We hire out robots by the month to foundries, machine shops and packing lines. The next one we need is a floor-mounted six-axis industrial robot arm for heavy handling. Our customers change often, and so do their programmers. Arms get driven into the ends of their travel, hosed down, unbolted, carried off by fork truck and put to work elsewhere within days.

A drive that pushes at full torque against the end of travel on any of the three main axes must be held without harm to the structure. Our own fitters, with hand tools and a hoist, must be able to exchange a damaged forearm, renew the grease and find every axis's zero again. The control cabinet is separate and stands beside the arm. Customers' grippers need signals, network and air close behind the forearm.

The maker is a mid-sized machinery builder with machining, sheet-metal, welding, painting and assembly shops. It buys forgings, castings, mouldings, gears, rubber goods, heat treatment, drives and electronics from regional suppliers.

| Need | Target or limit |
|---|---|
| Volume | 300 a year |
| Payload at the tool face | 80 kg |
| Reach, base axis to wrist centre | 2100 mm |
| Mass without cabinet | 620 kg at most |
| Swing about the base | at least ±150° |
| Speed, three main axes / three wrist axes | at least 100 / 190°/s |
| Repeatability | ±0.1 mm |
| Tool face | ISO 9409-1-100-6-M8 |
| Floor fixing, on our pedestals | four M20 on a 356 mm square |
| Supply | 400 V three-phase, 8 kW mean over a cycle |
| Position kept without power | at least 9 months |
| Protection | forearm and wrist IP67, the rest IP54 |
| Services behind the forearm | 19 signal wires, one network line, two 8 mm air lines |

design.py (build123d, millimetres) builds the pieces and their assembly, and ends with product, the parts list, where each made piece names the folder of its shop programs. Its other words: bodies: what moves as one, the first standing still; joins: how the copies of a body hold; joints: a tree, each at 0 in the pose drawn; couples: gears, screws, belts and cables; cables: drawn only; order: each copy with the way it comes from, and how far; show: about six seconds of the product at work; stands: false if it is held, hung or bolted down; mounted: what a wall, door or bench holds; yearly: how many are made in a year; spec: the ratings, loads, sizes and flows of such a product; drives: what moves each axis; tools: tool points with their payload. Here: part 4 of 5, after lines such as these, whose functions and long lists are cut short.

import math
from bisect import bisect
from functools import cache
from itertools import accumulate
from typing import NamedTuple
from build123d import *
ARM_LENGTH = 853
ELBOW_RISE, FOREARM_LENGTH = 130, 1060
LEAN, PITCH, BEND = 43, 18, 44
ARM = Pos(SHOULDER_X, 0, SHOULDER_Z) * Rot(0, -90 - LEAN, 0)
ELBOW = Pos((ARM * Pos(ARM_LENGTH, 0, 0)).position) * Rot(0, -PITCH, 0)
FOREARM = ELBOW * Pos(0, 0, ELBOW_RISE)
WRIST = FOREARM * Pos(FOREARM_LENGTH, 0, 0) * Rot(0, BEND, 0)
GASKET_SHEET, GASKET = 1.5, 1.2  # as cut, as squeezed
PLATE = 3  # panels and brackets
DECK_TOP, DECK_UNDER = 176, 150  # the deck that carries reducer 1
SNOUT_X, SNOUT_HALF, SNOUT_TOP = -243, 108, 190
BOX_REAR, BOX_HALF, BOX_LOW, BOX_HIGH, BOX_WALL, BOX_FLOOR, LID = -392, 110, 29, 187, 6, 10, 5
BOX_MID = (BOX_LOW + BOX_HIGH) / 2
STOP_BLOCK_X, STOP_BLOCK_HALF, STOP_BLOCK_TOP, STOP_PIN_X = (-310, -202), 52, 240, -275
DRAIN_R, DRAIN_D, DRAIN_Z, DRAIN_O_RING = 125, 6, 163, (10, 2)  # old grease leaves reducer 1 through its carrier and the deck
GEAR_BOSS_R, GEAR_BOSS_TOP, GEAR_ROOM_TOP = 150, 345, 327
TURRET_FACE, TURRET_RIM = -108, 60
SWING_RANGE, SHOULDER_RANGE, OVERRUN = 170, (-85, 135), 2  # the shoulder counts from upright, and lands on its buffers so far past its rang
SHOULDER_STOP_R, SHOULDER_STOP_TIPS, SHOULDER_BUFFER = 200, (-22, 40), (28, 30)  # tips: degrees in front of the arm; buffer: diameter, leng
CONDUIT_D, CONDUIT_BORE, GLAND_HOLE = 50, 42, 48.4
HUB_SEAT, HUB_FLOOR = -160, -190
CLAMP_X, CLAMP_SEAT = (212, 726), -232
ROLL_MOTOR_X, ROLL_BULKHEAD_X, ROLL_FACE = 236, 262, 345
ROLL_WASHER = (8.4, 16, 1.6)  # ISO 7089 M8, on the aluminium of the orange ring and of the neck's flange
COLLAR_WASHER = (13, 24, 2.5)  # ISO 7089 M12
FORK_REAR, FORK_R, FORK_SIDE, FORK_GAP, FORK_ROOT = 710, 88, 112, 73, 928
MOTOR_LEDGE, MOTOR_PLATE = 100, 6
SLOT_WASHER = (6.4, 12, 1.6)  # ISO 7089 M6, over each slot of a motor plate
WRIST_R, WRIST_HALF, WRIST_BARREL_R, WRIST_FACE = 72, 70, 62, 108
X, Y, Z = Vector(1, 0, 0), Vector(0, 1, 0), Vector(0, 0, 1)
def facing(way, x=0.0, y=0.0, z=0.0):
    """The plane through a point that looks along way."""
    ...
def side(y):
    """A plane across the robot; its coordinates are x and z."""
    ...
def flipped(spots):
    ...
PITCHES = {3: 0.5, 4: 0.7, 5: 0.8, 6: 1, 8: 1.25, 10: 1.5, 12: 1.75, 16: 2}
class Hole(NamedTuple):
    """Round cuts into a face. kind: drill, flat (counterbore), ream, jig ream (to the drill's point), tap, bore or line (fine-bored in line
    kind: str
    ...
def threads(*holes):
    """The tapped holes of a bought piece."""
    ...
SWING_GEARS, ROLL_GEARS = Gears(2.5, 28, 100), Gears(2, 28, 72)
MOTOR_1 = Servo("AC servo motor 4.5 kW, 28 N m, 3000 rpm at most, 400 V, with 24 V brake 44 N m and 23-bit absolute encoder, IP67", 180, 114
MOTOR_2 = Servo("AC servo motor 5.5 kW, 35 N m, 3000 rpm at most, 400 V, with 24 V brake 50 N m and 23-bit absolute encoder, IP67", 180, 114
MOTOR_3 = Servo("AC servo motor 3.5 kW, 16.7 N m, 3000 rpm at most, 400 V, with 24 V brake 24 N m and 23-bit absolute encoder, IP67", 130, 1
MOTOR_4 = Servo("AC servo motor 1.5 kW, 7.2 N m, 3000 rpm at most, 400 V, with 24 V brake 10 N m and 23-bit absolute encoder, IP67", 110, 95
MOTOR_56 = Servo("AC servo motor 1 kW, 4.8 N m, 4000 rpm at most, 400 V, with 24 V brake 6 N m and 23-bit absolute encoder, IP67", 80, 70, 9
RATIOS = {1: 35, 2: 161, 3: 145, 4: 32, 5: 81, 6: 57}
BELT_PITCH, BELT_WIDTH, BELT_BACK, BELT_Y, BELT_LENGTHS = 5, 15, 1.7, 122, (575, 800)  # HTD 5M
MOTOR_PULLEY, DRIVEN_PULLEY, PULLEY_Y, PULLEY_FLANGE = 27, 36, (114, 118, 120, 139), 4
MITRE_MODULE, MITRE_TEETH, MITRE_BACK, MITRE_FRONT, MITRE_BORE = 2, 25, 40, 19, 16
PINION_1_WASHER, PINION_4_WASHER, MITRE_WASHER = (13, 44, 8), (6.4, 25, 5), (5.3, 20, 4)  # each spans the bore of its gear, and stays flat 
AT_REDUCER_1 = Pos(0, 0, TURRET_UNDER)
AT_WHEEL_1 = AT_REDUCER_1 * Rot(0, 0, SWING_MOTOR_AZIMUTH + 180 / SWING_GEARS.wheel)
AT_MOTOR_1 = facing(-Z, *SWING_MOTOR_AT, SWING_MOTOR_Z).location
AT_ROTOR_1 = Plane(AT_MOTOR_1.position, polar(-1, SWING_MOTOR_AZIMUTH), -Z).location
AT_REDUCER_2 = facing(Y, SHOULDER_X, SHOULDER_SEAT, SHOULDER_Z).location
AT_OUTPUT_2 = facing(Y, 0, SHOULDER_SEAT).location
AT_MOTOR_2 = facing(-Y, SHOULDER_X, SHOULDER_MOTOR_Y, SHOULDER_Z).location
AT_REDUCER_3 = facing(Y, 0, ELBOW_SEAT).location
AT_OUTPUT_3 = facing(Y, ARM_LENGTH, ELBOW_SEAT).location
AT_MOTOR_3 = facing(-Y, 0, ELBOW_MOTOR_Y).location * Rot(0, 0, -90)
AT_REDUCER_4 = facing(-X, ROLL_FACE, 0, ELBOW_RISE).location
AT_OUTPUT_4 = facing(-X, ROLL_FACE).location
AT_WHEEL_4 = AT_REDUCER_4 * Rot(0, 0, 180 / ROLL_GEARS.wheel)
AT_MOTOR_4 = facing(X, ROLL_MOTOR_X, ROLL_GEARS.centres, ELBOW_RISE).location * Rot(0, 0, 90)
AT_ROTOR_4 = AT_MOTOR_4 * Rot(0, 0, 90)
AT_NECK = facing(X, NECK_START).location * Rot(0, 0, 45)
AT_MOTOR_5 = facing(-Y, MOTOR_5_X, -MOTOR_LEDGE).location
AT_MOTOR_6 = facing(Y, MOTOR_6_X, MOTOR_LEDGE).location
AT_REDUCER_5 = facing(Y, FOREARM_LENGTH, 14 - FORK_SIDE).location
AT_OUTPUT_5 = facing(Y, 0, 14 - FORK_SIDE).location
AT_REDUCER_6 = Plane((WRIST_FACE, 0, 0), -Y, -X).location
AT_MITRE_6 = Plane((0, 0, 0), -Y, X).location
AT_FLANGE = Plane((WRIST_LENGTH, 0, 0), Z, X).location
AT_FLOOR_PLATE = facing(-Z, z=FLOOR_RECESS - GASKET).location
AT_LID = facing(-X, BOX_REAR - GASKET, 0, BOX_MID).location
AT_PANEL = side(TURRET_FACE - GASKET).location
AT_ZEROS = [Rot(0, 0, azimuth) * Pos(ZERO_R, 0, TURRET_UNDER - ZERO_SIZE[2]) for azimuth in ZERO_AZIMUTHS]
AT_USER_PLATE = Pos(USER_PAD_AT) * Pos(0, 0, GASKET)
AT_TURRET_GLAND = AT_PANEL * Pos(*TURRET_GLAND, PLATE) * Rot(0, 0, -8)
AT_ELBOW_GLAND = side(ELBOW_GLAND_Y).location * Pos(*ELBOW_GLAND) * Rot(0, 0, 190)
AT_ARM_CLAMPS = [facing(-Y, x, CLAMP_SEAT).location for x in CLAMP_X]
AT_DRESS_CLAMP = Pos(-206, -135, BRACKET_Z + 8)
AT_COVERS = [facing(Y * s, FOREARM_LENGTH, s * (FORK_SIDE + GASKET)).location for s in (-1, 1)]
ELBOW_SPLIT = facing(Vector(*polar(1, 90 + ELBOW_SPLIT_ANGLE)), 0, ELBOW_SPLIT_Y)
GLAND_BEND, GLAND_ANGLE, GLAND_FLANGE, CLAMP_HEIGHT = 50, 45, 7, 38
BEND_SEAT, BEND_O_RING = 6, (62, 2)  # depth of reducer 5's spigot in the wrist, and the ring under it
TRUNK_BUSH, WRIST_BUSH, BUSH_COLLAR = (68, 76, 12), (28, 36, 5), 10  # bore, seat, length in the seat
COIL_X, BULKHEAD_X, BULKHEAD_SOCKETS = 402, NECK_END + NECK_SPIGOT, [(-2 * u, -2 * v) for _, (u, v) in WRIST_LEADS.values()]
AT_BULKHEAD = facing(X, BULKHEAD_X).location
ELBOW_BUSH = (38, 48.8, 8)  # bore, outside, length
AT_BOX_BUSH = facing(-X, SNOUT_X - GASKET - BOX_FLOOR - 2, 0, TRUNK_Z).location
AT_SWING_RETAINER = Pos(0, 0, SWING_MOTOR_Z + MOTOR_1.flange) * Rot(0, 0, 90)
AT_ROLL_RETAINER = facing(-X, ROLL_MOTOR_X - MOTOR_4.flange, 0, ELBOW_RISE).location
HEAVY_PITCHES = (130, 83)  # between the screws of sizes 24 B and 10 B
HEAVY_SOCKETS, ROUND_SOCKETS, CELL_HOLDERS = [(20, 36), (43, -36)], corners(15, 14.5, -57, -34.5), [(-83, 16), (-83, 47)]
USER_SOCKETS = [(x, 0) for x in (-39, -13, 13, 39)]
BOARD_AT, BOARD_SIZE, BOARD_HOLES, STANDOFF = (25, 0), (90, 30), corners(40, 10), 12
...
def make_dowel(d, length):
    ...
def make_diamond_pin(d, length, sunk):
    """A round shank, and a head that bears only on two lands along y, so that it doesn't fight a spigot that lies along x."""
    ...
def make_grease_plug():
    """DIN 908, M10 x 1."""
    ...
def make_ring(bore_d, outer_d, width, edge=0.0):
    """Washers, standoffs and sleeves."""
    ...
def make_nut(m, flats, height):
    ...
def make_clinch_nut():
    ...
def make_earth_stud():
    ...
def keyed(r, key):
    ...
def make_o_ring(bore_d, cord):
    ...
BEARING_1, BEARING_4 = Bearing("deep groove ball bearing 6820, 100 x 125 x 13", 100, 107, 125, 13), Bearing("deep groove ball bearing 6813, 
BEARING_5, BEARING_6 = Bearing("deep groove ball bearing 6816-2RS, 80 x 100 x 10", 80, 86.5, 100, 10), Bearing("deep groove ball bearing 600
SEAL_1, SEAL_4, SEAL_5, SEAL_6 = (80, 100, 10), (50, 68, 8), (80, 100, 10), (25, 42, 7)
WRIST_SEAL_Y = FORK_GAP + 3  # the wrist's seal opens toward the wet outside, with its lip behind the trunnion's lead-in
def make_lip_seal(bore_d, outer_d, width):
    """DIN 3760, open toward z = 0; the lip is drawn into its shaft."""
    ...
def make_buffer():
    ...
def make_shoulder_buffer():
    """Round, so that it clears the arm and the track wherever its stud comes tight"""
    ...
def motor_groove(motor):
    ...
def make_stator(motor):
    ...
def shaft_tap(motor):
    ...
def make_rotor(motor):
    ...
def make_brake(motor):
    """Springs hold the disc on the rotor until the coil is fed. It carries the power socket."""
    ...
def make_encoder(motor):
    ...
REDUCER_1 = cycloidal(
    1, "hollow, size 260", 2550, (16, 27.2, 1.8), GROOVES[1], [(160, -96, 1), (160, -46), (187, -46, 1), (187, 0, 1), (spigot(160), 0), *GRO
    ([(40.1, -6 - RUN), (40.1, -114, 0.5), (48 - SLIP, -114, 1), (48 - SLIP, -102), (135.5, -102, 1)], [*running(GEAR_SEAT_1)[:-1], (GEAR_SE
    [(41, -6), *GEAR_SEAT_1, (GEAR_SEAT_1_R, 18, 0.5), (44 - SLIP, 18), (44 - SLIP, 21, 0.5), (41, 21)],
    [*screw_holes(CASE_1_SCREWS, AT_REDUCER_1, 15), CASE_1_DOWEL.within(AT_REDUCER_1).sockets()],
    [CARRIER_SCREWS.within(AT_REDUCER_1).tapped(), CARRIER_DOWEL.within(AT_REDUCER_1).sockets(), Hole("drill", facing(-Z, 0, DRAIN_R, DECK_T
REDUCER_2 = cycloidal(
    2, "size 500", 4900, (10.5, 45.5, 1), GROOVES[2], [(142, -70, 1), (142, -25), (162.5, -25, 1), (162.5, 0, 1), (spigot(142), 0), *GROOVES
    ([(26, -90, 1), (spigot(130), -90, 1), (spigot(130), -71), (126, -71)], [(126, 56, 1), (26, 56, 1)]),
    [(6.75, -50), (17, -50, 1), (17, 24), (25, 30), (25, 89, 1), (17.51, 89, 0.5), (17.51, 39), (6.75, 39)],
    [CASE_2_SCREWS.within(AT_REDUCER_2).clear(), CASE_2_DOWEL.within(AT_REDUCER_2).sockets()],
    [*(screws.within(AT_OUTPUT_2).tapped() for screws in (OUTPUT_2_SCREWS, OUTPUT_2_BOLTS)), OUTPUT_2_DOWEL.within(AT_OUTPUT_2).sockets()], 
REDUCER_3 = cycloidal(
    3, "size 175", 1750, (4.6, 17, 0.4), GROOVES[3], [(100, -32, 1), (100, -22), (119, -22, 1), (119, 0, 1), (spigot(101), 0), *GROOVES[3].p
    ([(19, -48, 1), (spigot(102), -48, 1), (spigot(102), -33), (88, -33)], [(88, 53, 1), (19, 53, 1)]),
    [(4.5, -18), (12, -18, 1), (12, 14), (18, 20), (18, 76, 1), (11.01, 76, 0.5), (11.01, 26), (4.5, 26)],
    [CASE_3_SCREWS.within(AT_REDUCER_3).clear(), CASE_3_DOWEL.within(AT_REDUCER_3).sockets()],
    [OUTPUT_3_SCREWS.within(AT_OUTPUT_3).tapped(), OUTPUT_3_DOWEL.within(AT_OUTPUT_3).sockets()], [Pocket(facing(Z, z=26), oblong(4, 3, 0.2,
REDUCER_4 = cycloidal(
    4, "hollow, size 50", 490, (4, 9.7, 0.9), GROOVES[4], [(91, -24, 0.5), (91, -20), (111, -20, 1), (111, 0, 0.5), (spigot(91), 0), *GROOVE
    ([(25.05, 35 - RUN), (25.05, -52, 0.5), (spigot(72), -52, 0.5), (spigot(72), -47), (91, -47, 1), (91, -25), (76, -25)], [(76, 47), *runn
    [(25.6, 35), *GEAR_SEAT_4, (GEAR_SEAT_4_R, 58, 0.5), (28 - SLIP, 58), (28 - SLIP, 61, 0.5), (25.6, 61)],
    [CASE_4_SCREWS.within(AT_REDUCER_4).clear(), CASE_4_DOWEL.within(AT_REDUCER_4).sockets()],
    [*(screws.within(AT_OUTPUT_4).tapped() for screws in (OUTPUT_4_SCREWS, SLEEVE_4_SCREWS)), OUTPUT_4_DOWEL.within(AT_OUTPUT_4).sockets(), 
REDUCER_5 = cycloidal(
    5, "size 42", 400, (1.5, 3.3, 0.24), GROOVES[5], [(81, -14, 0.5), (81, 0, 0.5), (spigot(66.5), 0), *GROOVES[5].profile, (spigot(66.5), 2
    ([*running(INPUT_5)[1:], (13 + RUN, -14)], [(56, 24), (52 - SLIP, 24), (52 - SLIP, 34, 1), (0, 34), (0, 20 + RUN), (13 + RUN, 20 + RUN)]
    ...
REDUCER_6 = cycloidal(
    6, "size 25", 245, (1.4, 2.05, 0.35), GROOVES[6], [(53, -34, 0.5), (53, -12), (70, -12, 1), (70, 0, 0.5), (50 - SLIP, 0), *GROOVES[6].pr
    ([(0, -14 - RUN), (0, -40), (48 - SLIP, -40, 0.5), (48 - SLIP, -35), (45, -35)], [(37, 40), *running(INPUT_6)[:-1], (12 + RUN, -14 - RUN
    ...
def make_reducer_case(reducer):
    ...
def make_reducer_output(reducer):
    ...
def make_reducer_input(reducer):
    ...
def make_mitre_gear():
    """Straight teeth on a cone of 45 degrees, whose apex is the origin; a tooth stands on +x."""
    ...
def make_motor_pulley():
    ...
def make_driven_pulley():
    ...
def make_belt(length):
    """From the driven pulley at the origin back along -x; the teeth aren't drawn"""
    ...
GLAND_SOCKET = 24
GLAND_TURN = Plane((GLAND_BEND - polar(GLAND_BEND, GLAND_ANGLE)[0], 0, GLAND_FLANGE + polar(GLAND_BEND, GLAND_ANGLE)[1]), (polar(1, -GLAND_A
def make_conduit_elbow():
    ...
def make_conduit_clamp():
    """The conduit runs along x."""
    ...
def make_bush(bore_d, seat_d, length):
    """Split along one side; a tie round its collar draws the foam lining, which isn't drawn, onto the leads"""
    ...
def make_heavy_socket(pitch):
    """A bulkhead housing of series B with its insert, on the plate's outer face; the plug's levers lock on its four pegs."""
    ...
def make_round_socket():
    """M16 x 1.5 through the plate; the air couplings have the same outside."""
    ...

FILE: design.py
@cache
def make_cell_holder():
    """M20 x 1.5 through the plate, with a screw cap outside; the cell in it isn't drawn"""
    return round_piece([(0, -CELL_HOLDER_LENGTH), (9, -CELL_HOLDER_LENGTH, 1), (9, -14), (10, -14, 0.6), (10, 0), (13, 0), (13, 3, 0.5), (11, 3), (11, 14, 1.5), (0, 14)])


# ---------------------------------------------------------------- assembly
FLOOR = Pos()
AT_BOARD = Plane(AT_LID).offset(LID - STANDOFF).reverse().location * Pos(BOARD_AT[0], -BOARD_AT[1])
AT_LID_FACE, AT_LID_BACK = Plane(AT_LID).offset(LID).location, Plane(AT_LID).offset(LID).reverse().location
AT_USER_FACE = ELBOW * AT_USER_PLATE * Pos(0, 0, PLATE)
AT_HUB_CAPS = [ARM * facing(-Y, x, HUB_SEAT - GASKET).location * Rot(0, 0, angle) for x, angle in zip((0, ARM_LENGTH), HUB_PORT_ANGLES)]
AT_SHOULDER_BUFFERS, AT_ELBOW_BUFFERS = ([ARM * place * hole.on.location for hole in holes] for place, holes in ((AT_SHOULDER_BAR, SHOULDER_BUFFER_HOLES), (AT_ELBOW_BAR, ELBOW_BUFFER_HOLES)))
AT_STOP_PIN = Pos(STOP_PIN_X, 0, STOP_BLOCK_TOP)
AT_INPUT_3 = AT_REDUCER_3 * Rot(0, 0, 90)
AT_WRIST_MOTORS = [FOREARM * AT_MOTOR_5, FOREARM * AT_MOTOR_6]
AT_MOTOR_PULLEYS = [place * Pos(0, 0, -MOTOR_LEDGE) for place in AT_WRIST_MOTORS]
AT_DRIVEN_PULLEYS = [FOREARM * facing(-Y, FOREARM_LENGTH).location, WRIST * AT_TRUNNION]
AT_MITRES = [WRIST * AT_TRUNNION, WRIST * AT_MITRE_6]
AT_BELTS = [FOREARM * facing(Y * s, FOREARM_LENGTH, s * BELT_Y).location for s in (-1, 1)]
AT_ROUND_SOCKETS = [*(AT_LID_FACE * Pos(*p) for p in ROUND_SOCKETS), *(AT_USER_FACE * Pos(*p) for p in USER_SOCKETS)]  # on each plate: signals, network, two air lines
AT_FOREARM_SOCKETS = [FOREARM * AT_BULKHEAD * Pos(*p) * Rot(180, 0, 0) for p in BULKHEAD_SOCKETS]
AT_CELL_HOLDERS = [AT_LID_FACE * Pos(*p) for p in CELL_HOLDERS]
AT_CLAMPS = [*(ARM * place for place in AT_ARM_CLAMPS), AT_DRESS_CLAMP]  # the last is free, for a tool's own hose

# Each kind of screw: its sets, each with the frame that it is given in and the body that carries it.
SCREWS = {
    "Carrier screw": [(CARRIER_SCREWS, FLOOR, "base")],
    "Swing sleeve screw": [(SLEEVE_1_SCREWS, FLOOR, "base")],
    "Earth screw": [(EARTH_SCREW, FLOOR, "base")],
    "Floor plate screw": [(FLOOR_PLATE_SCREWS, FLOOR, "base")],
    "Box screw": [(BOX_SCREWS, FLOOR, "base")],
    "Connector plate screw": [(LID_SCREWS, FLOOR, "base")],
    "Socket screw": [(SOCKET_SCREWS, FLOOR, "base")],
    "Board screw": [(BOARD_SCREWS, FLOOR, "base")],
    "Stop block screw": [(STOP_BLOCK_SCREWS, FLOOR, "base")],
    "Swing case screw": [(CASE_1_SCREWS, FLOOR, "turret")],
    "Swing gear screw": [(WHEEL_1_SCREWS, FLOOR, "swing gear")],
    "Swing pinion screw": [(PINION_1_SCREW, FLOOR, "swing rotor")],
    "Lug screw": [(LUG_SCREWS, FLOOR, "turret")],
    "Zero block screw": [(screws, FLOOR, "turret") for screws in ZERO_SCREWS],
    "Bracket screw": [(BRACKET_SCREWS, FLOOR, "turret")],
    "Panel screw": [(PANEL_SCREWS, FLOOR, "turret")],
    "Gland screw": [(TURRET_GLAND_SCREWS, FLOOR, "turret"), (ELBOW_GLAND_SCREWS, ELBOW, "elbow")],
    "Turret motor screw": [(screws, FLOOR, "turret") for screws in (MOTOR_1_FAR, MOTOR_1_NEAR, MOTOR_2_SCREWS)],
    "Shoulder case screw": [(CASE_2_SCREWS, FLOOR, "turret")],
    "Shoulder input screw": [(INPUT_2_SCREW, FLOOR, "shoulder rotor")],
    "Shoulder cover screw": [(HOOD_SCREWS, FLOOR, "turret")],
    "Shoulder cover post screw": [(HOOD_POST_SCREWS, FLOOR, "turret")],
    "Shoulder hub screw": [(OUTPUT_2_SCREWS, ARM, "upper arm")],
    "Shoulder hub bolt": [(OUTPUT_2_BOLTS, ARM, "upper arm")],
    "Elbow hub screw": [(OUTPUT_3_SCREWS, ARM, "upper arm")],
    "Shoulder bar screw": [(SHOULDER_BAR_SCREWS, ARM, "upper arm")],
    "Stop bar screw": [(ELBOW_BAR_SCREWS, ARM, "upper arm")],
    "Clamp screw": [*((screws, ARM, "upper arm") for screws in ARM_CLAMP_SCREWS), (DRESS_CLAMP_SCREWS, FLOOR, "turret")],
    "Elbow case screw": [(CASE_3_SCREWS, ELBOW, "elbow")],
    "Elbow motor screw": [(screws, ELBOW, "elbow") for screws in (MOTOR_3_SCREWS, MOTOR_4_FAR, MOTOR_4_NEAR)],
    "Elbow input screw": [(INPUT_3_SCREW, ELBOW, "elbow rotor")],
    "Roll gear screw": [(WHEEL_4_SCREWS, ELBOW, "roll gear")],
    "Roll case screw": [(CASE_4_SCREWS, ELBOW, "elbow")],
    "Elbow cover screw": [(ELBOW_COVER_SCREWS, ELBOW, "elbow")],
    "User plate screw": [(USER_PLATE_SCREWS, ELBOW, "elbow")],
    "Neck flange screw": [(OUTPUT_4_SCREWS, FOREARM, "forearm")],
    "Roll sleeve screw": [(SLEEVE_4_SCREWS, FOREARM, "forearm")],
    "Neck collar screw": [(NECK_SCREWS, FOREARM, "forearm")],
    "Bend case screw": [(CASE_5_SCREWS, FOREARM, "forearm")],
    "Wrist motor screw": [(screws, FOREARM, "forearm") for screws in WRIST_MOTOR_SCREWS],
    "Motor plate screw": [(screws, FOREARM, "forearm") for screws in MOTOR_PLATE_SCREWS],
    "Forearm cover screw": [(screws, FOREARM, "forearm") for screws in COVER_SCREWS],
    "Shaft end screw, thread lock": [(PINION_4_SCREW, ELBOW, "roll rotor"), (MOTOR_PULLEY_SCREWS[0], FOREARM, "bend rotor"), (MOTOR_PULLEY_SCREWS[1], FOREARM, "flange rotor"),
                        (PULLEY_5_SCREW, FOREARM, "bend input"), (PULLEY_6_SCREW, WRIST, "bevel shaft")],
    "Bend output screw": [(OUTPUT_5_SCREWS, WRIST, "wrist")],
    "Trunnion screw": [(TRUNNION_SCREWS, WRIST, "wrist")],
    "Mitre gear screw, thread lock": [(MITRE_SCREWS[0], WRIST, "bevel shaft"), (MITRE_SCREWS[1], WRIST, "flange input")],
    "Flange case screw": [(CASE_6_SCREWS, WRIST, "wrist")],
    "Tool flange screw": [(FLANGE_SCREWS, WRIST, "flange")],
    "Grease plug": [(SWING_INLET, FLOOR, "turret"), (SHOULDER_INLET, FLOOR, "turret"), (ELBOW_INLET, ELBOW, "elbow"), (ROLL_INLET, ELBOW, "elbow"), (WRIST_PLUGS, WRIST, "wrist"),
                    (SWING_OUTLET, FLOOR, "base"), (HUB_OUTLETS, ARM, "upper arm"), (ROLL_OUTLET, FOREARM, "forearm"), (BEND_INLET, FOREARM, "forearm"), (FLANGE_OUTLET, WRIST, "flange")],
}
# Each kind of pin: its sets, each with its frame, its body and the piece that it is pressed into.
ROUND_DOWELS = {
    "Zero block dowel": [(dowels, FLOOR, "turret", "Turret") for dowels in ZERO_DOWELS],
    "Elbow bar dowel": [(ELBOW_BAR_DOWELS, ARM, "upper arm", "Upper arm")],
    "Lug dowel": [(LUG_DOWELS, FLOOR, "turret", "Turret")],
    "Stop dowel": [(STOP_BLOCK_DOWELS, FLOOR, "base", "Base")],
    "Shoulder bar dowel": [(SHOULDER_BAR_DOWELS, ARM, "upper arm", "Upper arm")],
}
DIAMOND_PINS = {
    "Diamond pin 6": [(CASE_5_DOWEL, FOREARM, "forearm", "Forearm fork"), (OUTPUT_5_DOWEL, WRIST, "wrist", "Wrist housing"), (CASE_6_DOWEL, WRIST, "wrist", "Wrist housing"), (FLANGE_DOWEL, WRIST, "flange", "Tool flange")],
    "Diamond pin 8": [(CASE_3_DOWEL, ELBOW, "elbow", "Elbow housing"), (OUTPUT_4_DOWEL, FOREARM, "forearm", "Forearm neck")],
    "Diamond pin 8 long": [(CASE_4_DOWEL, ELBOW, "elbow", "Elbow housing")],
    "Diamond pin 10": [(CASE_1_DOWEL, FLOOR, "turret", "Turret"), (CASE_2_DOWEL, FLOOR, "turret", "Turret"), (OUTPUT_3_DOWEL, ARM, "upper arm", "Upper arm"), (NECK_DOWELS, FOREARM, "forearm", "Forearm fork")],
    "Diamond pin 12": [(CARRIER_DOWEL, FLOOR, "base", "Base"), (OUTPUT_2_DOWEL, ARM, "upper arm", "Upper arm")],
}
DOWELS = ROUND_DOWELS | DIAMOND_PINS


def screwed(name):
    screw = lambda s: make_hexagon_bolt(s.m, s.length) if s.head == "ISO4017" else make_screw(s.m, s.length, s.head)
    return [place * (make_grease_plug() if name == "Grease plug" else screw(s)) for s, frame, _ in SCREWS[name] for place in s.places(frame)]


def dowelled(name):
    pin = lambda s: make_diamond_pin(s.d, s.length, s.sunk) if name in DIAMOND_PINS else make_dowel(s.d, s.length)
    return [frame * s.on.location * Pos(u, v, -s.sunk) * Rot(0, 0, math.degrees(math.atan2(v, u))) * pin(s) for s, frame, *_ in DOWELS[name] for u, v in s.spots]


def under(screw, thickness):
    """Where the washer under a single screw lies."""
    return screw.on.offset(-thickness).location


if __name__ == "__main__":
    cover, cover_gasket, hub_cap, hub_gasket, motor_plate = make_forearm_cover(), make_forearm_gasket(), make_hub_cap(), make_hub_gasket(), make_motor_plate()
    motor_pulley, driven_pulley, motor_flange, driven_flange = make_motor_pulley(), make_driven_pulley(), make_motor_pulley_flange(), make_driven_pulley_flange()
    zero_block = make_zero_block()
    assembly = Compound(children=[
        make_base(),  # Base
        AT_FLOOR_PLATE * make_floor_plate(),  # Floor plate
        AT_FLOOR_PLATE * Pos(0, 0, -GASKET_SHEET) * make_floor_gasket(),  # Floor gasket
        make_connector_box(),  # Connector box
        facing(-X, SNOUT_X + GASKET_SHEET - GASKET, 0, BOX_MID).location * make_box_gasket(),  # Box gasket
        AT_LID * make_connector_plate(),  # Connector plate
        AT_LID * Pos(0, 0, -GASKET_SHEET) * make_connector_plate_gasket(),  # Connector plate gasket
        AT_LID_FACE * Pos(*HEAVY_SOCKETS[0]) * make_heavy_socket(HEAVY_PITCHES[0]),  # Power socket
        AT_LID_FACE * Pos(*HEAVY_SOCKETS[1]) * make_heavy_socket(HEAVY_PITCHES[1]),  # Encoder socket
        *[place * make_round_socket() for place in AT_ROUND_SOCKETS[0::4]],  # Signal socket
        *[place * make_round_socket() for place in AT_ROUND_SOCKETS[1::4]],  # Network socket
        *[place * make_round_socket() for place in AT_ROUND_SOCKETS[2:4] + AT_ROUND_SOCKETS[6:]],  # Air coupling
        *[place * Pos(0, 0, -wall - 4) * make_nut(16, 22, 4) for place, wall in zip(AT_ROUND_SOCKETS + AT_FOREARM_SOCKETS, [LID] * 4 + [PLATE] * 8)],  # Socket nut
        *[AT_LID_BACK * Pos(*p) * make_ring(3, 4.2, STANDOFF) for p in flipped(STANDOFF_SPOTS)],  # Standoff
        AT_LID_BACK * Pos(*flipped([EARTH_STUD])[0]) * make_earth_stud(),  # Earth stud
        AT_LID_BACK * Pos(*flipped([EARTH_STUD])[0], LID) * make_nut(5, 8, 4.7),  # Earth nut
        *[AT_LID_BACK * Pos(*p, LID) * make_clinch_nut() for p in flipped(SOCKET_SCREWS.spots)],  # Clinch nut
        under(EARTH_SCREW, 1) * make_ring(6.4, 12, 1),  # Earth terminal
        *[place * make_bush(*TRUNK_BUSH) for place in (AT_BOX_BUSH, AT_SWING_RETAINER * Pos(0, 0, PLATE))],  # Harness bush
        AT_BOARD * make_battery_board(),  # Battery board
        *[place * make_cell_holder() for place in AT_CELL_HOLDERS],  # Encoder battery
        *[place * Pos(0, 0, -LID - 4) * make_nut(20, 24, 4) for place in AT_CELL_HOLDERS],  # Battery nut
        AT_STOP_BLOCK * make_stop_block(),  # Stop block
        AT_STOP_PIN * make_stop_pin(),  # Stop pin
        AT_STOP_PIN * make_ring(25.6, 38, 22),  # Stop pin buffer
        AT_SLEEVE_1 * make_swing_sleeve(),  # Swing sleeve
        AT_SLEEVE_1 * SLEEVE_1_GROOVE.o_ring,  # Swing sleeve O-ring
        Pos(0, DRAIN_R, DECK_TOP - 0.4 * DRAIN_O_RING[1]) * make_o_ring(*DRAIN_O_RING),  # Drain O-ring
        AT_REDUCER_1 * make_reducer_output(REDUCER_1),  # Swing reducer carrier

        make_turret(),  # Turret
        AT_REDUCER_1 * make_reducer_case(REDUCER_1),  # Swing reducer case
        AT_REDUCER_1 * REDUCER_1.groove.o_ring,  # Swing reducer O-ring
        AT_WHEEL_1 * make_reducer_input(REDUCER_1),  # Swing reducer input
        AT_WHEEL_1 * make_swing_centre_gear(),  # Swing centre gear
        Pos(0, 0, GEAR_ROOM_TOP) * BEARING_1.inner,  # Swing gear bearing inner ring
        Pos(0, 0, GEAR_ROOM_TOP) * BEARING_1.outer,  # Swing gear bearing outer ring
        Pos(0, 0, GEAR_ROOM_TOP + 15) * make_lip_seal(*SEAL_1),  # Swing lip seal
        AT_MOTOR_1 * make_stator(MOTOR_1),  # Swing motor stator
        AT_ROTOR_1 * make_rotor(MOTOR_1),  # Swing motor rotor
        AT_MOTOR_1 * make_brake(MOTOR_1),  # Swing brake
        AT_MOTOR_1 * make_encoder(MOTOR_1),  # Swing encoder
        AT_ROTOR_1 * make_swing_pinion(),  # Swing pinion
        under(PINION_1_SCREW, PINION_1_WASHER[2]) * make_ring(*PINION_1_WASHER),  # Swing pinion washer
        AT_SWING_RETAINER * make_swing_retainer(),  # Swing retainer
        AT_REDUCER_2 * make_reducer_case(REDUCER_2),  # Shoulder reducer case
        AT_REDUCER_2 * REDUCER_2.groove.o_ring,  # Shoulder reducer O-ring
        AT_REDUCER_2 * make_reducer_input(REDUCER_2),  # Shoulder reducer input
        AT_MOTOR_2 * make_stator(MOTOR_2),  # Shoulder motor stator
        AT_MOTOR_2 * make_rotor(MOTOR_2),  # Shoulder motor rotor
        AT_MOTOR_2 * make_brake(MOTOR_2),  # Shoulder brake
        AT_MOTOR_2 * make_encoder(MOTOR_2),  # Shoulder encoder
        *[place * motor_groove(MOTOR_1).o_ring for place in (AT_MOTOR_1, AT_MOTOR_2)],  # Turret motor O-ring
        *[place * keyed(MOTOR_1.shaft[0] / 2, MOTOR_1.key) for place in (AT_ROTOR_1, AT_MOTOR_2)],  # Turret motor key
        make_shoulder_cover(),  # Shoulder cover
        facing(Y, 0, TURRET_RIM).location * make_shoulder_gasket(),  # Shoulder gasket
        AT_PANEL * make_turret_panel(),  # Turret panel
        AT_PANEL * Pos(0, 0, -GASKET_SHEET) * make_panel_gasket(),  # Panel gasket
        *[place * make_conduit_elbow() for place in (AT_TURRET_GLAND, ELBOW * AT_ELBOW_GLAND)],  # Conduit elbow
        AT_LUG * make_swing_lug(),  # Swing stop lug
        *[place * zero_block for place in AT_ZEROS],  # Zero block
        AT_BRACKET * make_dress_bracket(),  # Dress bracket

        ARM * make_upper_arm(),  # Upper arm
        ARM * AT_OUTPUT_2 * make_reducer_output(REDUCER_2),  # Shoulder reducer output

        ARM * AT_OUTPUT_3 * make_reducer_output(REDUCER_3),  # Elbow reducer output
        *[place * hub_cap for place in AT_HUB_CAPS],  # Hub cap
        *[place * Pos(0, 0, -GASKET) * hub_gasket for place in AT_HUB_CAPS],  # Hub gasket
        ARM * AT_HUB_RINGS[0] * make_shoulder_hub_ring(),  # Shoulder hub ring
        ARM * AT_HUB_RINGS[1] * make_elbow_hub_ring(),  # Elbow hub ring
        ARM * AT_SHOULDER_BAR * make_shoulder_stop_bar(),  # Shoulder stop bar
        ARM * AT_ELBOW_BAR * make_elbow_stop_bar(),  # Elbow stop bar
        *[place * make_shoulder_buffer() for place in AT_SHOULDER_BUFFERS],  # Shoulder buffer
        *[place * make_buffer() for place in AT_ELBOW_BUFFERS],  # Stop buffer
        *[place * make_conduit_clamp() for place in AT_CLAMPS],  # Conduit clamp

        ELBOW * make_elbow_housing(),  # Elbow housing
        ELBOW * make_elbow_cover(),  # Elbow cover
        ELBOW * ELBOW_SPLIT.location * make_elbow_gasket(),  # Elbow gasket
        ELBOW * AT_USER_PLATE * make_user_plate(),  # User plate
        ELBOW * AT_USER_PLATE * Pos(0, 0, -GASKET_SHEET) * make_user_plate_gasket(),  # User plate gasket
        ELBOW * AT_REDUCER_3 * make_reducer_case(REDUCER_3),  # Elbow reducer case
        ELBOW * AT_REDUCER_3 * REDUCER_3.groove.o_ring,  # Elbow reducer O-ring
        ELBOW * AT_INPUT_3 * make_reducer_input(REDUCER_3),  # Elbow reducer input
        ELBOW * AT_MOTOR_3 * make_stator(MOTOR_3),  # Elbow motor stator
        ELBOW * AT_MOTOR_3 * make_rotor(MOTOR_3),  # Elbow motor rotor
        ELBOW * AT_MOTOR_3 * make_brake(MOTOR_3),  # Elbow brake
        ELBOW * AT_MOTOR_3 * make_encoder(MOTOR_3),  # Elbow encoder
        ELBOW * AT_MOTOR_3 * motor_groove(MOTOR_3).o_ring,  # Elbow motor O-ring
        ELBOW * AT_REDUCER_4 * make_reducer_case(REDUCER_4),  # Roll reducer case
        ELBOW * AT_REDUCER_4 * REDUCER_4.groove.o_ring,  # Roll reducer O-ring
        ELBOW * AT_WHEEL_4 * make_reducer_input(REDUCER_4),  # Roll reducer input
        ELBOW * AT_WHEEL_4 * make_roll_centre_gear(),  # Roll centre gear
        FOREARM * facing(-X, ROLL_BULKHEAD_X - 2).location * BEARING_4.inner,  # Roll gear bearing inner ring
        FOREARM * facing(-X, ROLL_BULKHEAD_X - 2).location * BEARING_4.outer,  # Roll gear bearing outer ring
        FOREARM * facing(-X, ROLL_BULKHEAD_X - 14).location * make_lip_seal(*SEAL_4),  # Roll lip seal
        ELBOW * AT_MOTOR_4 * make_stator(MOTOR_4),  # Roll motor stator
        ELBOW * AT_ROTOR_4 * make_rotor(MOTOR_4),  # Roll motor rotor
        ELBOW * AT_MOTOR_4 * make_brake(MOTOR_4),  # Roll brake
        ELBOW * AT_MOTOR_4 * make_encoder(MOTOR_4),  # Roll encoder
        ELBOW * AT_MOTOR_4 * motor_groove(MOTOR_4).o_ring,  # Roll motor O-ring
        ELBOW * AT_ROTOR_4 * make_roll_pinion(),  # Roll pinion
        ELBOW * under(PINION_4_SCREW, PINION_4_WASHER[2]) * make_ring(*PINION_4_WASHER),  # Roll pinion washer
        ELBOW * AT_ROLL_RETAINER * make_roll_retainer(),  # Roll retainer
        ELBOW * AT_ROLL_RETAINER * Pos(0, 0, PLATE) * make_bush(*WRIST_BUSH),  # Wrist lead bush
        ELBOW * AT_ELBOW_GLAND * Pos(0, 0, -6 - ELBOW_BUSH[2]) * make_ring(*ELBOW_BUSH, 1),  # Elbow bush
        ELBOW * AT_RING * make_orange_ring(),  # Orange ring
        *[place * Pos(0, 0, -ROLL_WASHER[2]) * make_ring(*ROLL_WASHER) for place in CASE_4_SCREWS.places(ELBOW)],  # Roll case washer

        FOREARM * AT_OUTPUT_4 * make_reducer_output(REDUCER_4),  # Roll reducer output
        FOREARM * AT_SLEEVE_4 * make_roll_sleeve(),  # Roll sleeve
        FOREARM * AT_SLEEVE_4 * SLEEVE_4_GROOVE.o_ring,  # Roll sleeve O-ring
        FOREARM * AT_BULKHEAD * make_forearm_bulkhead(),  # Forearm bulkhead
        FOREARM * AT_BULKHEAD * Pos(0, 0, PLATE) * make_bulkhead_gasket(),  # Bulkhead gasket
        *[place * make_round_socket() for place in AT_FOREARM_SOCKETS[0::2]],  # Wrist power socket
        *[place * make_round_socket() for place in AT_FOREARM_SOCKETS[1::2]],  # Wrist encoder socket
        *[place * Pos(0, 0, -COLLAR_WASHER[2]) * make_ring(*COLLAR_WASHER) for place in NECK_SCREWS.places(FOREARM)],  # Collar washer
        *[place * Pos(0, 0, -ROLL_WASHER[2]) * make_ring(*ROLL_WASHER) for place in OUTPUT_4_SCREWS.places(FOREARM)],  # Neck flange washer
        FOREARM * AT_NECK * make_forearm_neck(),  # Forearm neck
        FOREARM * make_forearm_fork(),  # Forearm fork
        *[FOREARM * place * cover for place in AT_COVERS],  # Forearm cover
        *[FOREARM * place * Pos(0, 0, -GASKET) * cover_gasket for place in AT_COVERS],  # Forearm gasket
        *[place * make_stator(MOTOR_56) for place in AT_WRIST_MOTORS],  # Wrist motor stator
        *[place * make_rotor(MOTOR_56) for place in AT_WRIST_MOTORS],  # Wrist motor rotor
        *[place * make_brake(MOTOR_56) for place in AT_WRIST_MOTORS],  # Wrist brake
        *[place * make_encoder(MOTOR_56) for place in AT_WRIST_MOTORS],  # Wrist encoder
        *[place * motor_plate for place in AT_WRIST_MOTORS],  # Motor plate
        *[place * Pos(0, 0, -SLOT_WASHER[2]) * make_ring(*SLOT_WASHER) for screws in MOTOR_PLATE_SCREWS for place in screws.places(FOREARM)],  # Motor plate washer
        *[place * motor_pulley for place in AT_MOTOR_PULLEYS],  # Motor pulley
        *[place * Pos(0, 0, PULLEY_Y[3]) * motor_flange for place in AT_MOTOR_PULLEYS],  # Motor pulley flange
        *[place * driven_pulley for place in AT_DRIVEN_PULLEYS],  # Driven pulley
        *[place * Pos(0, 0, PULLEY_Y[3]) * driven_flange for place in AT_DRIVEN_PULLEYS],  # Driven pulley flange
        AT_BELTS[0] * make_belt(BELT_LENGTHS[0]),  # Bend belt
        AT_BELTS[1] * make_belt(BELT_LENGTHS[1]),  # Flange belt
        ELBOW * AT_MOTOR_3 * keyed(MOTOR_3.shaft[0] / 2, MOTOR_3.key),  # Shaft key-1
        ELBOW * AT_ROTOR_4 * keyed(MOTOR_4.shaft[0] / 2, MOTOR_4.key),  # Shaft key-2
        AT_WRIST_MOTORS[0] * keyed(MOTOR_56.shaft[0] / 2, MOTOR_56.key),  # Shaft key-3
        AT_WRIST_MOTORS[1] * keyed(MOTOR_56.shaft[0] / 2, MOTOR_56.key),  # Shaft key-4
        AT_DRIVEN_PULLEYS[0] * keyed(10, PULLEY_KEY),  # Shaft key-5
        AT_DRIVEN_PULLEYS[1] * keyed(10, PULLEY_KEY),  # Shaft key-6
        FOREARM * AT_REDUCER_5 * make_reducer_case(REDUCER_5),  # Bend reducer case
        FOREARM * AT_REDUCER_5 * REDUCER_5.groove.o_ring,  # Bend reducer O-ring
        FOREARM * AT_REDUCER_5 * make_reducer_input(REDUCER_5),  # Bend reducer input
        FOREARM * facing(Y, FOREARM_LENGTH, FORK_SIDE - 24).location * BEARING_5.outer,  # Wrist bearing outer ring
        FOREARM * facing(Y, FOREARM_LENGTH, WRIST_SEAL_Y).location * make_lip_seal(*SEAL_5),  # Wrist lip seal

        WRIST * make_wrist_housing(),  # Wrist housing
        WRIST * AT_OUTPUT_5 * make_reducer_output(REDUCER_5),  # Bend reducer output
        WRIST * AT_TRUNNION * make_wrist_trunnion(),  # Wrist trunnion
        WRIST * AT_TRUNNION * TRUNNION_GROOVE.o_ring,  # Trunnion O-ring
        WRIST * side(BEND_SEAT - WRIST_HALF + 0.4 * BEND_O_RING[1]).location * make_o_ring(*BEND_O_RING),  # Bend output O-ring
        WRIST * facing(Y, 0, FORK_SIDE - 24).location * BEARING_5.inner,  # Wrist bearing inner ring
        *[WRIST * AT_TRUNNION * Pos(0, 0, z) * BEARING_6.outer for z in BEVEL_BEARINGS_Z],  # Bevel bearing outer ring
        *[WRIST * AT_TRUNNION * Pos(0, 0, z) * BEARING_6.inner for z in BEVEL_BEARINGS_Z],  # Bevel bearing inner ring
        WRIST * AT_TRUNNION * make_bevel_shaft(),  # Bevel shaft
        WRIST * AT_TRUNNION * Pos(0, 0, BEVEL_SEAL_Z) * make_lip_seal(*SEAL_6),  # Bevel lip seal
        WRIST * AT_TRUNNION * make_bearing_spacer(),  # Bearing spacer
        *[place * make_mitre_gear() for place in AT_MITRES],  # Mitre gear
        *[place * keyed(MITRE_BORE / 2, MITRE_KEY) for place in AT_MITRES],  # Mitre key
        *[WRIST * under(screw, MITRE_WASHER[2]) * make_ring(*MITRE_WASHER) for screw in MITRE_SCREWS],  # Mitre washer
        WRIST * AT_REDUCER_6 * make_reducer_case(REDUCER_6),  # Flange reducer case
        WRIST * AT_REDUCER_6 * REDUCER_6.groove.o_ring,  # Flange reducer O-ring
        WRIST * AT_REDUCER_6 * make_reducer_input(REDUCER_6),  # Flange reducer input
        WRIST * AT_REDUCER_6 * make_reducer_output(REDUCER_6),  # Flange reducer output
        WRIST * AT_FLANGE * make_tool_flange(),  # Tool flange

        *screwed("Carrier screw"),  # Carrier screw
        *screwed("Swing sleeve screw"),  # Swing sleeve screw
        *screwed("Earth screw"),  # Earth screw
        *screwed("Floor plate screw"),  # Floor plate screw
        *screwed("Box screw"),  # Box screw
        *screwed("Connector plate screw"),  # Connector plate screw
        *screwed("Socket screw"),  # Socket screw
        *screwed("Board screw"),  # Board screw
        *screwed("Stop block screw"),  # Stop block screw
        *screwed("Swing case screw"),  # Swing case screw
        *screwed("Swing gear screw"),  # Swing gear screw
        *screwed("Swing pinion screw"),  # Swing pinion screw
        *screwed("Lug screw"),  # Lug screw
        *screwed("Zero block screw"),  # Zero block screw
        *screwed("Bracket screw"),  # Bracket screw
        *screwed("Panel screw"),  # Panel screw
        *screwed("Gland screw"),  # Gland screw
        *screwed("Turret motor screw"),  # Turret motor screw
        *screwed("Shoulder case screw"),  # Shoulder case screw
        *screwed("Shoulder input screw"),  # Shoulder input screw
        *screwed("Shoulder cover screw"),  # Shoulder cover screw
        *screwed("Shoulder cover post screw"),  # Shoulder cover post screw
        *screwed("Shoulder hub screw"),  # Shoulder hub screw
        *screwed("Shoulder hub bolt"),  # Shoulder hub bolt
        *screwed("Elbow hub screw"),  # Elbow hub screw
        *screwed("Shoulder bar screw"),  # Shoulder bar screw
        *screwed("Stop bar screw"),  # Stop bar screw
        *screwed("Clamp screw"),  # Clamp screw
        *screwed("Elbow case screw"),  # Elbow case screw
        *screwed("Elbow motor screw"),  # Elbow motor screw
        *screwed("Elbow input screw"),  # Elbow input screw
        *screwed("Roll gear screw"),  # Roll gear screw
        *screwed("Roll case screw"),  # Roll case screw
        *screwed("Elbow cover screw"),  # Elbow cover screw
        *screwed("User plate screw"),  # User plate screw
        *screwed("Neck flange screw"),  # Neck flange screw
        *screwed("Roll sleeve screw"),  # Roll sleeve screw
        *screwed("Neck collar screw"),  # Neck collar screw
        *screwed("Bend case screw"),  # Bend case screw
        *screwed("Wrist motor screw"),  # Wrist motor screw
        *screwed("Motor plate screw"),  # Motor plate screw
        *screwed("Forearm cover screw"),  # Forearm cover screw
        *screwed("Shaft end screw, thread lock"),  # Shaft end screw, thread lock
        *screwed("Bend output screw"),  # Bend output screw
        *screwed("Trunnion screw"),  # Trunnion screw
        *screwed("Mitre gear screw, thread lock"),  # Mitre gear screw, thread lock
        *screwed("Flange case screw"),  # Flange case screw
        *screwed("Tool flange screw"),  # Tool flange screw
        *screwed("Grease plug"),  # Grease plug
        *dowelled("Zero block dowel"),  # Zero block dowel
        *dowelled("Elbow bar dowel"),  # Elbow bar dowel
        *dowelled("Lug dowel"),  # Lug dowel
        *dowelled("Stop dowel"),  # Stop dowel
        *dowelled("Shoulder bar dowel"),  # Shoulder bar dowel
        *dowelled("Diamond pin 6"),  # Diamond pin 6
        *dowelled("Diamond pin 8"),  # Diamond pin 8
        *dowelled("Diamond pin 8 long"),  # Diamond pin 8 long
        *dowelled("Diamond pin 10"),  # Diamond pin 10
        *dowelled("Diamond pin 12"),  # Diamond pin 12
    ])


# ---------------------------------------------------------------- pieces
SILVER, BLACK, GREY, ORANGE = "#b9bbbf paint", "#141416 paint", "#34363b paint", "#f2571b paint"
IRON, CAST, LIGHT, MILD, TOUGH, CASED, RUBBER = "ductile iron", "aluminium A356", "aluminium 6061-T6", "mild steel S235", "alloy steel 42CrMo4", "case-hardening steel 16MnCr5", "rubber NBR"
# The foundry delivers the aluminium castings in temper T6 and the iron ones stress-relieved; 42CrMo4 is bought tempered.
MADE = {
    "Base": (IRON, BLACK), "Floor plate": (MILD, BLACK), "Connector box": (CAST, BLACK), "Connector plate": (LIGHT, BLACK), "Stop block": ("steel C45", BLACK), "Stop pin": (TOUGH, "steel"), "Swing sleeve": ("steel C45", "steel"),
    "Turret": (IRON, SILVER), "Shoulder cover": (CAST, GREY), "Turret panel": (LIGHT, SILVER), "Swing stop lug": ("steel C45", SILVER), "Zero block": (LIGHT, SILVER), "Dress bracket": (LIGHT, SILVER),
    "Swing pinion": (CASED, "steel"), "Swing centre gear": (CASED, "steel"), "Roll pinion": (CASED, "steel"), "Roll centre gear": (CASED, "steel"),
    "Upper arm": (CAST, SILVER), "Hub cap": (LIGHT, SILVER), "Shoulder hub ring": ("steel C45", "zinc steel"), "Elbow hub ring": ("steel C45", "zinc steel"),
    "Shoulder stop bar": ("steel C45", "zinc steel"), "Elbow stop bar": ("steel C45", "blackened steel"),
    "Elbow housing": (CAST, SILVER), "Elbow cover": (CAST, SILVER), "User plate": (LIGHT, SILVER), "Orange ring": (LIGHT, ORANGE), "Roll sleeve": ("steel C45", "steel"),
    "Forearm neck": (CAST, SILVER), "Forearm fork": (CAST, SILVER), "Forearm cover": (CAST, SILVER), "Motor plate": (MILD, "zinc steel"),
    "Swing retainer": (MILD, "zinc steel"), "Roll retainer": (MILD, "zinc steel"), "Forearm bulkhead": (MILD, "zinc steel"),
    "Motor pulley flange": (MILD, "zinc steel"), "Driven pulley flange": (MILD, "zinc steel"),
    "Wrist housing": (IRON, SILVER), "Wrist trunnion": (TOUGH, "steel"), "Bevel shaft": (TOUGH, "steel"), "Bearing spacer": ("steel C45", "steel"), "Tool flange": (TOUGH, "nickel"),
    **{name + " gasket": (RUBBER, "black rubber") for name in ("Floor", "Box", "Connector plate", "Shoulder", "Panel", "Elbow", "User plate", "Forearm", "Hub", "Bulkhead")}, "Battery board": ("FR4", "green plastic")}


def bought(name, material, finish=None, grams=None, **more):
    return {"bought": name, "material": material, "finish": finish or material, **({"grams": round(grams)} if grams else {}), **more}


def thread(d, start, end, male=True, pitch=None):
    return [{"male": male, "d": d, "pitch": pitch or PITCHES[d], "from": [0, 0, start], "to": [0, 0, end]}]


def motor_parts(joint, motor):
    part = lambda share, finish, **more: bought(motor.name, "steel", finish, motor.kilos * 1000 * share, **more)
    return {f"{joint} motor stator": part(0.56, "black paint"), f"{joint} motor rotor": part(0.26, "steel", threads=threads(shaft_tap(motor))),
            f"{joint} brake": part(0.15, "black paint"), f"{joint} encoder": part(0.03, "red plastic")}


def reducer_parts(joint, reducer, output="output", finish="steel"):
    part = lambda k, holes, look="steel": bought(reducer.name, "steel", look, reducer.kilos[k] * 1000, threads=threads(*(h for h in holes if isinstance(h, Hole))))
    return {f"{joint} reducer case": part(0, reducer.case_holes, finish), f"{joint} reducer {output}": part(1, reducer.output_holes), f"{joint} reducer input": part(2, reducer.input_holes),
            f"{joint} reducer O-ring": {"bought": reducer.groove.name}}


def bearing_parts(name, bearing):
    return {f"{name} {part} ring": bought(bearing.name, "bearing steel 100Cr6", "steel") for part in ("inner", "outer")}


def lip_seal(sizes, more=""):
    return bought("radial shaft seal DIN 3760 A %d x %d x %d, FKM" % sizes + more, "rubber FKM", "brown rubber")


def round_socket(name, finish="nickel"):
    return bought(name + ", M16 x 1.5 bulkhead, IP67", "brass", finish, 30, threads=thread(16, 0, -14, pitch=1.5))


BOUGHT = {
    **motor_parts("Swing", MOTOR_1), **motor_parts("Shoulder", MOTOR_2), **motor_parts("Elbow", MOTOR_3), **motor_parts("Roll", MOTOR_4), **motor_parts("Wrist", MOTOR_56),
    **reducer_parts("Swing", REDUCER_1, "carrier", "#55575c paint"), **reducer_parts("Shoulder", REDUCER_2), **reducer_parts("Elbow", REDUCER_3),
    **reducer_parts("Roll", REDUCER_4), **reducer_parts("Bend", REDUCER_5), **reducer_parts("Flange", REDUCER_6),
    **bearing_parts("Swing gear bearing", BEARING_1), **bearing_parts("Roll gear bearing", BEARING_4), **bearing_parts("Wrist bearing", BEARING_5), **bearing_parts("Bevel bearing", BEARING_6),
    "Swing lip seal": lip_seal(SEAL_1), "Roll lip seal": lip_seal(SEAL_4), "Wrist lip seal": lip_seal(SEAL_5, ", stainless spring, packed with grease"), "Bevel lip seal": lip_seal(SEAL_6),
    **{f"{name} motor O-ring": {"bought": motor_groove(motor).name} for name, motor in (("Turret", MOTOR_1), ("Elbow", MOTOR_3), ("Roll", MOTOR_4))},
    **{f"{name} O-ring": {"bought": groove.name} for name, groove in (("Swing sleeve", SLEEVE_1_GROOVE), ("Roll sleeve", SLEEVE_4_GROOVE), ("Trunnion", TRUNNION_GROOVE))},
    "Bend output O-ring": {"bought": "ORING %dx%d" % BEND_O_RING}, "Drain O-ring": {"bought": "ORING %dx%d" % DRAIN_O_RING}, "Collar washer": {"bought": "ISO7089 M12", "finish": "zinc steel"},
    "Motor plate washer": {"bought": "ISO7089 M6", "finish": "zinc steel"}, **{name: {"bought": "ISO7089 M8", "finish": "zinc steel"} for name in ("Roll case washer", "Neck flange washer")},
    "Elbow bush": bought(f"split sealing insert with foam core, for a hole of {GLAND_HOLE}", RUBBER, "black rubber"),
    **{name: bought(f"timing pulley HTD {teeth}-5M-{BELT_WIDTH}, hobbed, hard anodised, bore {bore_d} with keyway", LIGHT, "aluminium") for name, teeth, bore_d in (("Motor pulley", MOTOR_PULLEY, 19), ("Driven pulley", DRIVEN_PULLEY, 20))},
    **{name: bought("split strain-relief bush with foam lining and tie, bore %d, for a hole of %d" % bush[:2], RUBBER, "black rubber") for name, bush in (("Harness bush", TRUNK_BUSH), ("Wrist lead bush", WRIST_BUSH))},
    **{name: bought("parallel key DIN 6885 A %d x %d x %d" % key[:3], "steel C45", "steel") for name, key in (("Turret motor key", MOTOR_1.key), ("Shaft key", PULLEY_KEY), ("Mitre key", MITRE_KEY))},
    **{name: bought("shaft end washer %g x %g x %g" % sizes, "steel C45", "steel") for name, sizes in (("Swing pinion washer", PINION_1_WASHER), ("Roll pinion washer", PINION_4_WASHER), ("Mitre washer", MITRE_WASHER))},
    "Mitre gear": bought(f"mitre gear, module {MITRE_MODULE}, {MITRE_TEETH} teeth, case-hardened, bore {MITRE_BORE} with keyway", CASED, "steel"),
    **{name: bought(f"toothed belt HTD {length}-5M-{BELT_WIDTH}, glass cord", "rubber CR", "black rubber") for name, length in zip(("Bend belt", "Flange belt"), BELT_LENGTHS)},
    "Stop buffer": bought("polyurethane buffer 18 x 12 with M6 stud", "TPU", "black rubber", threads=thread(6, 0, -10)),
    "Shoulder buffer": bought("polyurethane buffer %d x %d, 90 Shore A, on a steel plate with M8 stud" % SHOULDER_BUFFER, "TPU", "black rubber", threads=thread(8, 0, -11)),
    "Stop pin buffer": bought("polyurethane spring sleeve 38 x 26 x 22", "TPU", "#8d8f93 rubber"),
    "Conduit elbow": bought("flanged conduit elbow NW 50 with seal, IP67", "PA6", "black plastic"), "Conduit clamp": bought("conduit holder NW 50", "PA6", "black plastic"),
    "Power socket": bought("modular heavy-duty socket 24 B, 6 x 70 A + 3 x 40 A + 12 x 16 A 500 V + 12 x 10 A + PE, keyed, with locking pegs and gasket", "aluminium", "grey paint", 450),
    "Encoder socket": bought("heavy-duty socket 10 B, 42 x 10 A, shielded, keyed, with locking pegs and gasket", "aluminium", "grey paint", 230),
    "Signal socket": round_socket("19-pole signal socket, 24 V 1.5 A"), "Network socket": round_socket("8-pole X-coded network socket"), "Air coupling": round_socket("push-in air coupling for 8 mm tube, 10 bar"),
    "Wrist power socket": round_socket("keyed servo socket, 3 x 16 A 630 V + PE + brake pair"), "Wrist encoder socket": round_socket("keyed 10-pole encoder socket, shielded"),
    "Socket nut": bought("lock nut M16 x 1.5, 22 across flats", "brass", "nickel", threads=thread(16, 0, 4, False, 1.5)),
    "Standoff": {"bought": f"STANDOFF M3x{STANDOFF}"}, "Clinch nut": {"bought": "CLINCH M4"}, "Earth stud": {"bought": "STUD M5x16"}, "Earth nut": {"bought": "ISO4032 M5"},
    "Earth terminal": bought("toothed ring terminal M6 for 6 mm2", "copper", "tin"),
    "Encoder battery": bought("lithium cell ER14505, 3.6 V 2.6 Ah, in a sealed panel holder with screw cap, M20 x 1.5, IP67", "PA6", "black plastic", 35, threads=thread(20, 0, -14, pitch=1.5)),
    "Battery nut": bought("lock nut M20 x 1.5, 24 across flats", "brass", "nickel", threads=thread(20, 0, 4, False, 1.5)),
    **{name: {"bought": sets[0][0].name} for name, sets in ROUND_DOWELS.items()},
    **{name: bought(f"diamond locating pin {pins.d} x {pins.length}, hardened, shank p6, head e7", "bearing steel 100Cr6", "steel") for name, ((pins, *_), *_) in DIAMOND_PINS.items()},
    # Cap screws are of class 12.9 with a zinc flake coat, set with thread lock; those that clamp aluminium or mild steel, or bite in aluminium, are tightened as class 8.8,
    # but the bend case screws, with their long thread, as class 10.9. The hexagon bolt is of class 8.8.
    **{name: {"bought": sets[0][0].name, "finish": "zinc steel"} for name, sets in SCREWS.items()},
    "Grease plug": bought("screw plug DIN 908 M10 x 1 with sealing ring", "steel", "zinc steel", threads=thread(10, 0, -8, pitch=PLUG_PITCH))}


def copies(*names):
    """'Hub cap*2' stands for Hub cap-1 and Hub cap-2; a bare name for its first copy."""
    out = []
    for name in names:
        stem, _, count = name.partition("*")
        out += [name] if name.rpartition("-")[2].isdigit() else [f"{stem}-{k + 1}" for k in range(int(count or 1))]
    return out


def sets_of(name):
    """Copies, outward direction and owners of each set of a kind of screw or dowel."""
    sets = (SCREWS | DOWELS)[name]
    firsts = accumulate((len(one.spots) for one, *_ in sets), initial=1)
    return [([f"{name}-{first + k}" for k in range(len(one.spots))], Plane(frame * one.on.location).z_dir, *owners) for first, (one, frame, *owners) in zip(firsts, sets)]


def motor_case(joint, copy=1):
    return [f"{joint} {part}-{copy}" for part in ("motor stator", "brake", "encoder")]


BODIES = {
    "base": copies("Base"),
    "turret": copies("Turret", "Swing reducer case", "Swing reducer O-ring", "Swing gear bearing outer ring", "Swing lip seal", *motor_case("Swing"), "Shoulder reducer case", "Shoulder reducer O-ring", *motor_case("Shoulder"),
                     "Turret motor O-ring*2", "Shoulder cover", "Shoulder gasket", "Turret panel", "Panel gasket", "Conduit elbow-1", "Swing stop lug", "Zero block*2", "Dress bracket", "Conduit clamp-3",
                     "Swing retainer", "Harness bush-2"),
    "swing gear": copies("Swing reducer input", "Swing centre gear", "Swing gear bearing inner ring"),
    "swing rotor": copies("Swing motor rotor", "Swing pinion", "Swing pinion washer", "Turret motor key-1"),
    "shoulder rotor": copies("Shoulder motor rotor", "Shoulder reducer input", "Turret motor key-2"),
    "upper arm": copies("Upper arm", "Shoulder reducer output", "Elbow reducer output", "Hub cap*2", "Hub gasket*2", "Shoulder hub ring", "Elbow hub ring",
                        "Shoulder stop bar", "Elbow stop bar", "Shoulder buffer*2", "Stop buffer*2", "Conduit clamp*2"),
    "elbow": copies("Elbow housing", "Elbow cover", "Elbow gasket", "User plate", "User plate gasket", "Elbow reducer case", "Elbow reducer O-ring", *motor_case("Elbow"), "Elbow motor O-ring", "Roll reducer case",
                    "Roll reducer O-ring", "Roll gear bearing outer ring", "Roll lip seal", *motor_case("Roll"), "Roll motor O-ring", "Orange ring", "Roll case washer*12", "Conduit elbow-2", "Roll retainer", "Wrist lead bush", "Elbow bush",
                    "Signal socket-2", "Network socket-2", "Air coupling-3", "Air coupling-4", *copies("Socket nut*8")[4:]),
    "elbow rotor": copies("Elbow motor rotor", "Elbow reducer input", "Shaft key-1"),
    "roll gear": copies("Roll reducer input", "Roll centre gear", "Roll gear bearing inner ring"),
    "roll rotor": copies("Roll motor rotor", "Roll pinion", "Roll pinion washer", "Shaft key-2"),
    "forearm": copies("Forearm fork", "Forearm neck", "Roll reducer output", "Roll sleeve", "Forearm cover*2", "Forearm gasket*2", *motor_case("Wrist"), *motor_case("Wrist", 2), "Motor plate*2", "Bend belt", "Flange belt",
                      "Bend reducer case", "Bend reducer O-ring", "Wrist bearing outer ring", "Wrist lip seal", "Roll sleeve O-ring", "Collar washer*4", "Neck flange washer*12", "Motor plate washer*8",
                      "Forearm bulkhead", "Bulkhead gasket", "Wrist power socket*2", "Wrist encoder socket*2", *copies("Socket nut*12")[8:]),
    "bend rotor": copies("Wrist motor rotor-1", "Motor pulley-1", "Motor pulley flange-1", "Shaft key-3"),
    "flange rotor": copies("Wrist motor rotor-2", "Motor pulley-2", "Motor pulley flange-2", "Shaft key-4"),
    "bend input": copies("Bend reducer input", "Driven pulley-1", "Driven pulley flange-1", "Shaft key-5"),
    "wrist": copies("Wrist housing", "Bend reducer output", "Wrist trunnion", "Wrist bearing inner ring", "Bevel bearing outer ring*2", "Flange reducer case", "Flange reducer O-ring",
                    "Trunnion O-ring", "Bend output O-ring", "Bevel lip seal"),
    "bevel shaft": copies("Bevel shaft", "Bevel bearing inner ring*2", "Bearing spacer", "Driven pulley-2", "Driven pulley flange-2", "Shaft key-6", "Mitre gear-1", "Mitre key-1", "Mitre washer-1"),
    "flange input": copies("Flange reducer input", "Mitre gear-2", "Mitre key-2", "Mitre washer-2"),
    "flange": copies("Tool flange", "Flange reducer output")}
for kind in SCREWS | DOWELS:
    for names, _, carrier, *_ in sets_of(kind):
        BODIES[carrier] += names

# The stud, the standoffs and the nuts in the connector plate clinch themselves
PRESSED = [("Stop pin", "Stop block"), ("Stop pin buffer", "Stop pin"), ("Earth stud", "Connector plate"), *((insert, "Connector plate") for insert in copies("Standoff*4", "Clinch nut*8")),
           ("Swing lip seal", "Turret"), ("Roll lip seal", "Elbow housing"), ("Wrist lip seal", "Forearm fork"), ("Bevel lip seal", "Wrist trunnion"),
           ("Harness bush-1", "Connector box"), ("Harness bush-2", "Swing retainer"), ("Wrist lead bush", "Roll retainer"), ("Elbow bush", "Elbow housing"),
           ("Swing gear bearing inner ring", "Swing centre gear"), ("Roll gear bearing inner ring", "Roll centre gear"), ("Wrist bearing inner ring", "Wrist trunnion"),
           *((name, host) for kind in DOWELS for names, _, _, host in sets_of(kind) for name in names),
           ("Bevel bearing outer ring-1", "Wrist trunnion"), ("Bevel bearing outer ring-2", "Wrist trunnion")]


# ---------------------------------------------------------------- joints and drives
def spot(frame, *point):
    return [round(v, 3) for v in (frame * Pos(*point)).position]


def heading(frame, way):
    return [round(v, 6) for v in (frame * Pos(*way)).position - frame.position]


def hinge(name, on, moves, frame, axis=Z, span=None):
    return {"name": name, "type": "hinge", "on": on, "moves": moves, "at": spot(frame), "axis": heading(frame, axis), **({"range": span} if span else {})}


def spinning(body, on, frame, axis=Z):
    return hinge(body, on, body, frame, axis)

JOINTS = [
    hinge("swing", "base", "turret", AT_REDUCER_1, Z, [-SWING_RANGE, SWING_RANGE]),
    hinge("shoulder", "turret", "upper arm", ARM * AT_OUTPUT_2, Z, [LEAN + end for end in SHOULDER_RANGE]),
    hinge("elbow", "upper arm", "elbow", ELBOW * AT_REDUCER_3, -Z, [LEAN - PITCH - 75, LEAN - PITCH + 185]),
    hinge("roll", "elbow", "forearm", ELBOW * AT_REDUCER_4, -Z, [-180, 180]),
    hinge("bend", "forearm", "wrist", WRIST, Y, [-120 - BEND, 120 - BEND]),
    hinge("flange", "wrist", "flange", WRIST * AT_REDUCER_6, -Z, [-360, 360]),
    spinning("swing gear", "turret", AT_REDUCER_1), spinning("swing rotor", "turret", AT_MOTOR_1, -Z), spinning("shoulder rotor", "turret", AT_MOTOR_2, -Z),
    spinning("elbow rotor", "elbow", ELBOW * AT_MOTOR_3), spinning("roll gear", "elbow", ELBOW * AT_REDUCER_4, -Z), spinning("roll rotor", "elbow", ELBOW * AT_MOTOR_4),
    spinning("bend input", "forearm", FOREARM * AT_REDUCER_5), spinning("bend rotor", "forearm", AT_WRIST_MOTORS[0], -Z),
    spinning("flange input", "wrist", WRIST * AT_REDUCER_6, -Z), spinning("bevel shaft", "wrist", WRIST * AT_TRUNNION * Pos(0, 0, 80)), spinning("flange rotor", "forearm", AT_WRIST_MOTORS[1])]


def couple(follows, drive, ratio, *between, **more):
    return {"follows": follows, "drive": drive, **({"ratio": ratio} if ratio else {}), "between": copies(*between), **more}


COUPLES = [
    couple("swing gear", "swing", -RATIOS[1], "Swing reducer input", "Swing reducer carrier", unit=True),
    couple("swing rotor", "swing gear", -SWING_GEARS.wheel / SWING_GEARS.pinion, "Swing pinion", "Swing centre gear"),
    couple("shoulder rotor", "shoulder", RATIOS[2], "Shoulder reducer input", "Shoulder reducer output", unit=True),
    couple("elbow rotor", "elbow", -RATIOS[3], "Elbow reducer input", "Elbow reducer output", unit=True),
    couple("roll gear", "roll", RATIOS[4], "Roll reducer input", "Roll reducer output", unit=True),
    couple("roll rotor", "roll gear", -ROLL_GEARS.wheel / ROLL_GEARS.pinion, "Roll pinion", "Roll centre gear"),
    couple("bend input", "bend", RATIOS[5], "Bend reducer input", "Bend reducer output", unit=True),
    couple("bend rotor", "bend input", None, "Motor pulley-1", "Driven pulley-1", belt="Bend belt-1"),
    couple("flange input", "flange", RATIOS[6], "Flange reducer input", "Flange reducer output", unit=True),
    couple("bevel shaft", "flange input", -1, "Mitre gear-1", "Mitre gear-2"),
    couple("flange rotor", "bevel shaft", None, "Motor pulley-2", "Driven pulley-2", belt="Flange belt-1")]


def drive(joint, motor, rated, speed, copy=1, **more):
    """Rated is no more than the reducer's rating, nor than 85% of the motor's torque times the ratio."""
    return {"joint": joint, "by": [f"{motor} motor stator-{copy}", f"{motor} motor rotor-{copy}"], "rated": rated, "peak": round(rated * 2.4), "speed": speed, "brake": True, **more}


DRIVES = [drive("swing", "Swing", 2550, 140), drive("shoulder", "Shoulder", 4700, 110), drive("elbow", "Elbow", 1750, 120), drive("roll", "Roll", 490, 215),
          drive("bend", "Wrist", 400, 220), {**drive("flange", "Wrist", 245, 300, 2), "with": "bend"}]

# ---------------------------------------------------------------- harness
FRAMES = {"base": FLOOR, "turret": FLOOR, "upper arm": ARM, "elbow": ELBOW, "forearm": FOREARM}


def station(body, point, way, place=Pos()):
    frame = FRAMES[body] * place
    return body, Vector(spot(frame, *point)), Vector(heading(frame, way)).normalized()


def bundle(stations, across):
    """Gives each station the two directions across it, carried along without twist."""
    out, last = [], stations[0][2]
    for body, point, way in stations:
        across -= (last + way) * (across.dot(way) / (1 + last.dot(way)))
        out.append((body, point, way, across, way.cross(across)))
        last = way
    return out


def lane(stations, u, v):
    return [(body, point + a * u + b * v, way) for body, point, way, a, b in stations]


def through_gland(body, place):
    return [station(body, (0, 0, -12), Z, place), station(body, (0, 0, GLAND_FLANGE), Z, place), station(body, (0, 0, 0), Z, place * GLAND_TURN.location), station(body, (0, 0, GLAND_SOCKET), Z, place * GLAND_TURN.location)]


def backward(stations):
    return [(body, point, -way) for body, point, way in stations[::-1]]


CLAMP_Y = CLAMP_SEAT - CLAMP_HEIGHT
